**Background**

Makers of belt and chain drives want to stock one hub for many shaft sizes. A taper bush fills the gap between a hub's conical seat and a plain shaft, and clamps the two together. We need the one for a 20 mm keyed shaft, supplied with any screws it needs. Users fit it themselves, often on a machine with little room around the shaft.

**Goals**

- Carry starting peaks of 45 N·m without slip, on drives of up to 4 kW at 1,450 rev/min.
- Run at up to 2,900 rev/min, with no more than 0.05 mm run-out between seat and shaft.
- Go on and come off with hand tools, without a puller. Hand force on a 100 mm key: 70 N at most.
- Be fit for use again after removal.
- Shift the hub along the shaft by no more than 1.5 mm during tightening.

**Constraints**

- Volume: 20,000 a year.
- Hub seat (taper size 1108): 38.4 mm diameter at the large face, 8 degrees included, 22.3 mm long. At least 3 mm is free beyond its small end.
- The hub has three half holes, parallel to its axis, on a 36.9 mm circle and open to the seat. Two are threaded 1/4 BSW and lie 170 degrees apart. The third is plain, ends in a floor, and lies 95 degrees from each of the others.
- Shaft: 19.875 to 20.00 mm, with a 6 x 6 mm parallel key to DIN 6885-1, seated 3.5 mm deep.
- Nothing may project beyond the hub's large face in service.
- Indoor machinery; stored boxed, without rusting.

# The design

## What the joint has to do

The seat, the shaft, the key and the hub's half holes are given. Still open are how the bush closes, where it bends, how the screws push on it, and what it is made of.

- **Torque.** 4 kW at 1,450 rev/min is 26 N·m. The 45 N·m peak is the design case, and I want friction to carry it, so that the key doesn't rattle.
- **Closing.** A bore that starts at 20 mm must shrink by at least 0.125 mm to grip the smallest shaft.
- **Thrust.** I set the screw torque at 5.6 N·m, which is 56 N on a 100 mm key. An oiled 6.35 mm screw then gives about 5.6 / (0.19 x 0.00635) = 4.6 kN, and two give 9.2 kN.
- **Grip.** With friction of 0.12 and a cone slope of 0.07, the radial force is 9.2 / (0.07 + 0.12) = 48 kN. At the bore that holds 48 kN x 0.12 x 10 mm = 58 N·m, less what it takes to bend the bush shut.

## Design decisions

**1. One slit, not a closed ring or two halves.** Shrinking a closed iron ring by 0.125 mm on 20 mm takes a hoop stress of about 0.00625 x 110,000 = 690 N/mm². That is at the bore; the mean over a wall some 8.4 mm thick and 22.3 mm long is about 530 N/mm², which needs 2π x 530 x 8.4 x 22.3 = about 620 kN of radial force, and we have 48. Two separate halves would close freely, but they are loose pieces to line up in a cramped machine. One slit right through the wall keeps a single part that springs open again.

**2. The slit goes in the wide gap between the hub's threaded holes.** It lies 85 degrees from each, directly opposite the plain hole. Each half of the bush then gets one screw, at the same distance from the slit. In one of the 95 degree gaps, one screw would push near the slit and the other near the hinge.

**3. A relief slot makes the hinge.** Opposite the slit, the wall between the bore and the jacking hole would be 5.3 mm thick. A slot 2 mm deep in the bore leaves a web of 3.3 mm. Bending stiffness goes with the cube of thickness, so the web is about a quarter as stiff, and less of the thrust is spent on closing. Slit and slot are both 1.6 mm wide and lie in one plane, so one saw pass cuts both.

**4. Two blind half holes take the screws.** Where the hub is threaded, the bush is plain. The screw climbs the hub's thread and pushes on a floor in the bush.
- The diameter is 6.8 mm, for a 6.35 mm screw. The 0.22 mm of play on each side takes up position errors of the holes.
- The full diameter runs 13 mm deep, and the 118 degree drill point stays as the floor. A 12.7 mm screw with an oval point then stops about 1.5 mm below the bush's face. At 11 mm deep it would stand about 0.5 mm proud.
- The point bears on less than half its circle, about 14 mm². That gives 4,600 / 14 = 330 N/mm² in compression, even when evenly spread.

**5. One threaded half hole pushes the bush out.** The cone's slope of 0.07 is below the friction of 0.12, so it locks itself and won't fall out when the screws are slackened. Freeing it takes about 48 x (0.12 - 0.07) = 2.4 kN. One screw gives 4.6 kN, so one jacking hole is enough. It is threaded from end to end (drawn plain, at the thread's 6.35 mm outside diameter), so the screw can follow down to the hub's floor. The clamping screws do this job too, and no third screw is supplied.

**6. The keyway stays away from the hinge.** Opposite the slit it would leave only 2.4 mm of metal under the jacking hole. I put it 55 degrees from that hole, which leaves 9 mm to the jacking hole and 5.5 mm to the nearest plain one. It is 6 mm wide JS9, and its floor stands 12.84 mm from the axis. The key rises 2.5 mm above the shaft, so about 0.3 mm stays clear over it, and the key's top can't stop the bore from closing.

**7. Grey cast iron, EN-GJL-250.** It is strong in compression, which is what the cone and the screw floors ask for. Steel is tougher but nearly twice as stiff, so the same closing would cost about twice the force and stress. Iron also machines cleanly across the interrupted cuts that the half holes make. A grey phosphate coat with oil protects it in the box, and is thin enough to leave the fits alone.

**8. Bore limits of H8.** At the top limit, 20.033 mm, the bore closes 0.158 mm on the smallest shaft. The taper turns that into 0.158 / 0.14 = 1.13 mm of travel. An H11 bore would need 1.8 mm, over the brief's limit.

## Cutting half holes from whole ones

A drill can't cut half a hole in a finished cone: it would wander out of the side. So the holes come first, in solid metal.

- **Blank:** continuously cast bar, 45 mm in diameter. The plain holes reach out to 36.9 + 6.8 = 43.7 mm, so the bar just surrounds them. A sand-cast blank would have to surround them too, and would still need machining on every fitting face.
- **Datum:** a stub turned on the blank. Drilling and cone turning both hold it, so that the holes run true to the cone.
- **Holes:** drill the two plain ones; drill and tap the third.
- **Cone and bore:** turned in one chucking, to 0.04 mm run-out. This opens the holes to half holes. The cone is plain, without a shoulder, and its large end is 38.35 to 38.40 mm. The stub is then faced off.
- **Keyway:** broached straight through.
- **Deburring and gauging:** while the bush is still a closed ring and the web can take no harm.
- **Slit:** sawn last, 31.2 mm deep from the cone at the large end. All fits are measured before this cut.
- **Finish:** phosphate and oil.

**Bought:** two socket set screws, 1/4 BSW x 1/2 in, alloy steel of class 45H, black, with a 3 mm socket and an oval point.

## Fitting and removal

The bush and its two screws are boxed loose.

1. Wipe the shaft, bore, cone and seat clean and dry.
2. Put the bush in the hub, with plain half holes against threaded ones.
3. Oil the screws and start them loosely.
4. Lay the key in the shaft and slide hub and bush on together.
5. Tighten the screws in turn, in small steps, to 5.6 N·m.
6. Tap the large face through a block and tighten again.
7. Fill the empty hole with grease.
8. After the first hour under load, stop the drive and tighten the screws to 5.6 N·m again.

To remove, slacken both screws, take one out, oil it and drive it into the jacking hole.

## Check against the brief

| Target | Verdict |
| --- | --- |
| 45 N·m without slip | To be tested. I estimate 52 N·m after closing losses; the smallest shaft takes the most closing force. |
| 2,900 rev/min | Met. Half the bush pulls outward with about 50 N, against 48 kN of clamping. |
| Run-out 0.05 mm | To be tested when clamped. It is held to 0.04 mm before slitting. |
| 70 N on a 100 mm key | Met for tightening, 56 N. Removal is to be tested, as in the next line. |
| Off without a puller | To be tested on a used seat. 4.6 kN is available against 2.4 kN needed, but rust raises the need. |
| Fit for use again | Not met on the smallest shaft, where the web may crack at the first closing. To be tested on the others, with the web in mind. |
| Hub shift 1.5 mm | To be tested. Closing takes up to 1.13 mm, and the stretch of the user's hub adds to it. |
| Hub seat, half holes and key | Met, by the sizes above. The bush starts up to 0.35 mm below the face and travels up to 1.13 mm, so it goes about 1.5 mm past the small end, where 3 mm is free. The hub would have to stretch by 0.2 mm to use up the rest. |
| Shafts from 19.875 to 20.00 mm | Not met at the small end. The slit closes about 0.5 mm at the bore, so it stays open, but the web reaches its tensile strength. |
| Nothing beyond the large face | Met in a seat of the full 38.4 mm, where the bush sits flush or below, and the screws lower still. Each 0.01 mm under that size lifts the bush by 0.07 mm before tightening. |
| No rust in the box | To be tested. |
| 20,000 a year | Not shown yet. The processes suit the number, but the time per piece and the cost must be worked out before release. |

**Weak spots, all still open**

- **The web.** With the bore at 20.00 mm, I estimate up to 105 N/mm² of bending on an h9 shaft, but 250 on the smallest one, which equals the iron's nominal tensile strength. A bore at its top limit adds 0.033 mm of closing. That makes them about 170 and 315, which takes the web past that strength on the smallest shaft. Each web is checked for cracks after sawing, and the smallest shaft is the first case to test. Before release, the relief slot must be changed, and the iron too if need be, so that the web stays well below that strength at the full 0.158 mm of closing. The model doesn't have this change yet: it still has the slot 2 mm deep.
- **The screw floors.** An oval point on half a floor beds in, so the screws need tightening again after the first hour under load. The thrust lost by then has to be measured in the torque test.
- **Oversize shafts.** A shaft above 20.00 mm may not enter unless the bush is sprung open. The brief stops at that size; the buyer must be asked whether larger ones are in use.
- **Smaller seats.** In a hub bored to 38.2 mm, the bush starts 1.1 to 1.4 mm proud. The brief gives the seat no limits, so we have to get them from the buyer. If they reach below 38.4 mm, the cone must be made smaller to match.

design.py (build123d, millimetres) builds the pieces and their assembly, and ends with product, the parts list, where each made piece names the folder of its shop programs. Its other words: bodies: what moves as one, the first standing still; order: each copy with the way it comes from, and how far; beside: lies by the product; hosted: borne by the machine named in part_of; part_of: the larger machine; yearly: how many are made in a year; spec: the ratings, loads, sizes and flows of such a product; tolerances: datums, sizes and fits that matter, by piece.

FILE: design.py
"""Taper lock bush 1108 for a 20 mm keyed shaft, with its two grub screws."""
from math import radians, tan

from build123d import *


# Cone of a taper bush 1108, for the seat of a taper hub 1108
LARGE_D = 38.4
CONE_UNDER = 0.05  # limit: the large face stands flush with the ring gauge, or up to 0.35 below it
LENGTH = 22.3
HALF_ANGLE = 4
SLOPE = tan(radians(HALF_ANGLE))
SMALL_D = LARGE_D - 2 * LENGTH * SLOPE
CHAMFER = 0.2

# Bore for a 20 mm shaft with a 6 x 6 parallel key, DIN 6885-1
BORE = 20
BORE_CHAMFER = 0.3
KEY_WIDTH = 6
KEY_DEPTH = 2.8
KEY_LIMIT = 0.04  # the floor's limit each way, which keeps bore and keyway together at 22.8 to 22.9
KEY_FLOOR = BORE / 2 + KEY_DEPTH + KEY_LIMIT

# One saw cut makes the slit and the relief slot opposite
SLIT_WIDTH = 1.6
RELIEF_DEPTH = 2
RELIEF_FLOOR = BORE / 2 + RELIEF_DEPTH

# Half holes, which the hub completes
HOLE_CIRCLE = 36.9
HOLE_ZONE = 0.2  # limit of position
PLAIN_D = 6.8
PLAIN_DEPTH = 13
DRILL_POINT = 118
FLOOR_DEPTH = PLAIN_D / 2 / tan(radians(DRILL_POINT / 2))

# Places round the large face, from +x
SLIT_ANGLE = 90
SLIT_TO_PLAIN = 85
JACK_TO_KEY = 55
PLAIN_ANGLES = (SLIT_ANGLE - SLIT_TO_PLAIN, SLIT_ANGLE + SLIT_TO_PLAIN)
JACK_ANGLE = SLIT_ANGLE + 180
KEY_ANGLE = JACK_ANGLE - JACK_TO_KEY

# Grub screw 1/4 BSW x 1/2 in (BS 84 thread), for a 3 mm hexagon key, ISO 2936
THREAD_D = 6.35
PITCH = 1.27
THREAD_ANGLE = 55  # Whitworth form
THREAD_DEPTH = 0.64 * PITCH
SCREW_LENGTH = 12.7
SCREW_CHAMFER = 0.7
SOCKET_AF = 3
SOCKET_MOUTH = 4.4
SOCKET_DEPTH = 5
POINT_HEIGHT = 1.2  # oval point

AXIS_HEIGHT = 18.9
SCREW_PLACES = [(21, -1.5), (31, -3.5)]
SCREW_HEADING = -6


def make_bush():
    """Large face on z = 0, small end toward -z."""
    with BuildPart() as bush:
        with BuildSketch(Plane.XZ) as wall:
            Polygon((BORE / 2, 0), (BORE / 2, -LENGTH), (SMALL_D / 2, -LENGTH), (LARGE_D / 2, 0), align=None)
            chamfer(wall.vertices().sort_by(Axis.X)[-2:], CHAMFER)
            chamfer(wall.vertices().sort_by(Axis.X)[:2], BORE_CHAMFER)
        revolve(axis=Axis.Z)

        # Plain half holes: the screws' points push on their floors
        for angle in PLAIN_ANGLES:
            with PolarLocations(HOLE_CIRCLE / 2, 1, angle):
                CounterSinkHole(PLAIN_D / 2, PLAIN_D / 2 + CHAMFER, PLAIN_DEPTH, 90)
                with Locations((0, 0, -PLAIN_DEPTH)):
                    Cone(0, PLAIN_D / 2, FLOOR_DEPTH, align=(Align.CENTER, Align.CENTER, Align.MAX), mode=Mode.SUBTRACT)

        # Jacking half hole
        with PolarLocations(HOLE_CIRCLE / 2, 1, JACK_ANGLE):
            CounterSinkHole(THREAD_D / 2, THREAD_D / 2 + CHAMFER, LENGTH, 90)

        # Keyway, slit and relief slot
        with BuildSketch():
            Rectangle(KEY_FLOOR, KEY_WIDTH, rotation=KEY_ANGLE, align=(Align.MIN, Align.CENTER))
            Rectangle(LARGE_D, SLIT_WIDTH, rotation=SLIT_ANGLE, align=(Align.MIN, Align.CENTER))
            Rectangle(RELIEF_FLOOR, SLIT_WIDTH, rotation=JACK_ANGLE, align=(Align.MIN, Align.CENTER))
        extrude(amount=-LENGTH, mode=Mode.SUBTRACT)
    return bush.part


def make_grub_screw():
    """Socket end on z = 0, point toward -z."""
    r = THREAD_D / 2
    # One turn of the thread's groove; the rounded crest and root are flats a sixth of the pitch wide
    height = THREAD_DEPTH + 0.1
    width = PITCH / 6 + 2 * height * tan(radians(THREAD_ANGLE / 2))
    with BuildPart() as groove:
        with BuildSketch(Plane.XZ):
            with Locations((r - THREAD_DEPTH, 0)):
                Trapezoid(width, height, 90 - THREAD_ANGLE / 2, rotation=90, align=(Align.CENTER, Align.MAX))
        sweep(path=Helix(PITCH, PITCH, r), is_frenet=True)

    with BuildPart() as screw:
        with BuildSketch(Plane.XZ):
            with BuildLine():
                Polyline((0, -SCREW_LENGTH), (0, -SOCKET_MOUTH / 2), (SOCKET_MOUTH / 2, 0), (r - SCREW_CHAMFER, 0),
                         (r, -SCREW_CHAMFER), (r, POINT_HEIGHT - SCREW_LENGTH))
                TangentArc((0, -SCREW_LENGTH), (r, POINT_HEIGHT - SCREW_LENGTH), tangent=(1, 0))
            make_face()
        revolve(axis=Axis.Z)
        for turn in range(round(SCREW_LENGTH / PITCH) + 1):
            add(Pos(0, 0, -turn * PITCH - PITCH / 2) * groove.part, mode=Mode.SUBTRACT)
        with BuildSketch():
            RegularPolygon(SOCKET_AF / 2, 6, major_radius=False, rotation=30)
        extrude(amount=-SOCKET_DEPTH, mode=Mode.SUBTRACT)
    return screw.part


def spot(angle, radius, z=-LENGTH / 2):
    """A point of the bush, at that angle and radius."""
    return list((Rot(0, 0, angle) * Pos(radius, 0, z)).position)


BUSH_AT = Location((0, 0, AXIS_HEIGHT), (90 - HALF_ANGLE, 0, 0))

if __name__ == "__main__":
    bush, screw = make_bush(), make_grub_screw()
    assembly = Compound(children=[
        BUSH_AT * bush,  # Bush-1
        *[Location((x, y, THREAD_D / 2), (90, SCREW_HEADING, 0)) * screw for x, y in SCREW_PLACES],  # Grub screw
    ])

LARGE_FACE, BUSH_AXIS = list(BUSH_AT.position), list(BUSH_AT.z_axis.direction)
FLOORS = [Pos(spot(angle, (HOLE_CIRCLE - PLAIN_D / 2) / 2, -PLAIN_DEPTH - FLOOR_DEPTH / 2)) for angle in PLAIN_ANGLES]
SCREW_THRUST = 4600  # N from each oiled screw at 5.6 Nm; the bush is rated 52 Nm without a key, 99 Nm with one

product = {
    "name": "Taper lock bush 1108-20",
    "yearly": 20000,
    "part_of": "pulley drive",
    "pieces": {
        # Grey iron EN-GJL-250, under the shop's plain name
        "Bush": {"folder": "bush", "material": "cast iron", "finish": "grey phosphate"},
        "Grub screw": {"bought": "socket set screw 1/4 BSW x 1/2, 3 mm socket, oval point, 45H",
                       "material": "alloy steel 42CrMo4", "finish": "blackened steel", "grams": 2, "hosted": True},
    },
    "bodies": {"bush": ["Bush-1"]},
    "beside": ["Grub screw-1", "Grub screw-2"],
    # The maker boxes the three pieces loose
    "order": [{"put": ["Bush-1"]}, {"put": ["Grub screw-1", "Grub screw-2"], "from": [0, -1, 0], "travel": 20}],
    # All limits hold before slitting
    "tolerances": {"Bush": {
        "general": "ISO 2768-mK",
        "datums": [spot(0, KEY_FLOOR, 0), spot(0, BORE / 2)],
        "features": [
            {"at": spot(0, BORE / 2), "size": "H8", "ra": 1.6},
            {"at": spot(KEY_ANGLE, KEY_FLOOR), "place": KEY_LIMIT},
            {"at": spot(JACK_ANGLE, (HOLE_CIRCLE - THREAD_D) / 2), "position": HOLE_ZONE},
            *[{"at": spot(angle, (HOLE_CIRCLE - PLAIN_D) / 2), "size": "H11", "position": HOLE_ZONE} for angle in PLAIN_ANGLES]],
        "cone": {"large_d": LARGE_D, "size": [-CONE_UNDER, 0], "taper": round(2 * SLOPE, 4), "taper_limit": 0.0004,
                 "run_out_to_bore": 0.04, "ra": 1.6, "gauge": "taper ring with a go and no-go step"},
        "keyway": {"width": KEY_WIDTH, "size": "JS9", "ra": 3.2, "gauge": "keyed plug, go and no-go"}}},
    "spec": {
        "size": [None, None, LARGE_D],
        "grams": 120,
        "rpm": 2900,  # on a two-pole motor
        "loads": [{"on": "Bush-1", "newtons": SCREW_THRUST, "at": list((BUSH_AT * floor).position),
                   "way": [-v for v in BUSH_AXIS]} for floor in FLOORS],
        # The keyed bore is standard, but for the slit and the relief slot that break it
        "mates": [["Bush-1", "taper bush 1108"], ["Bush-1", "keyed hub 20", LARGE_FACE, BUSH_AXIS]],
    },
}
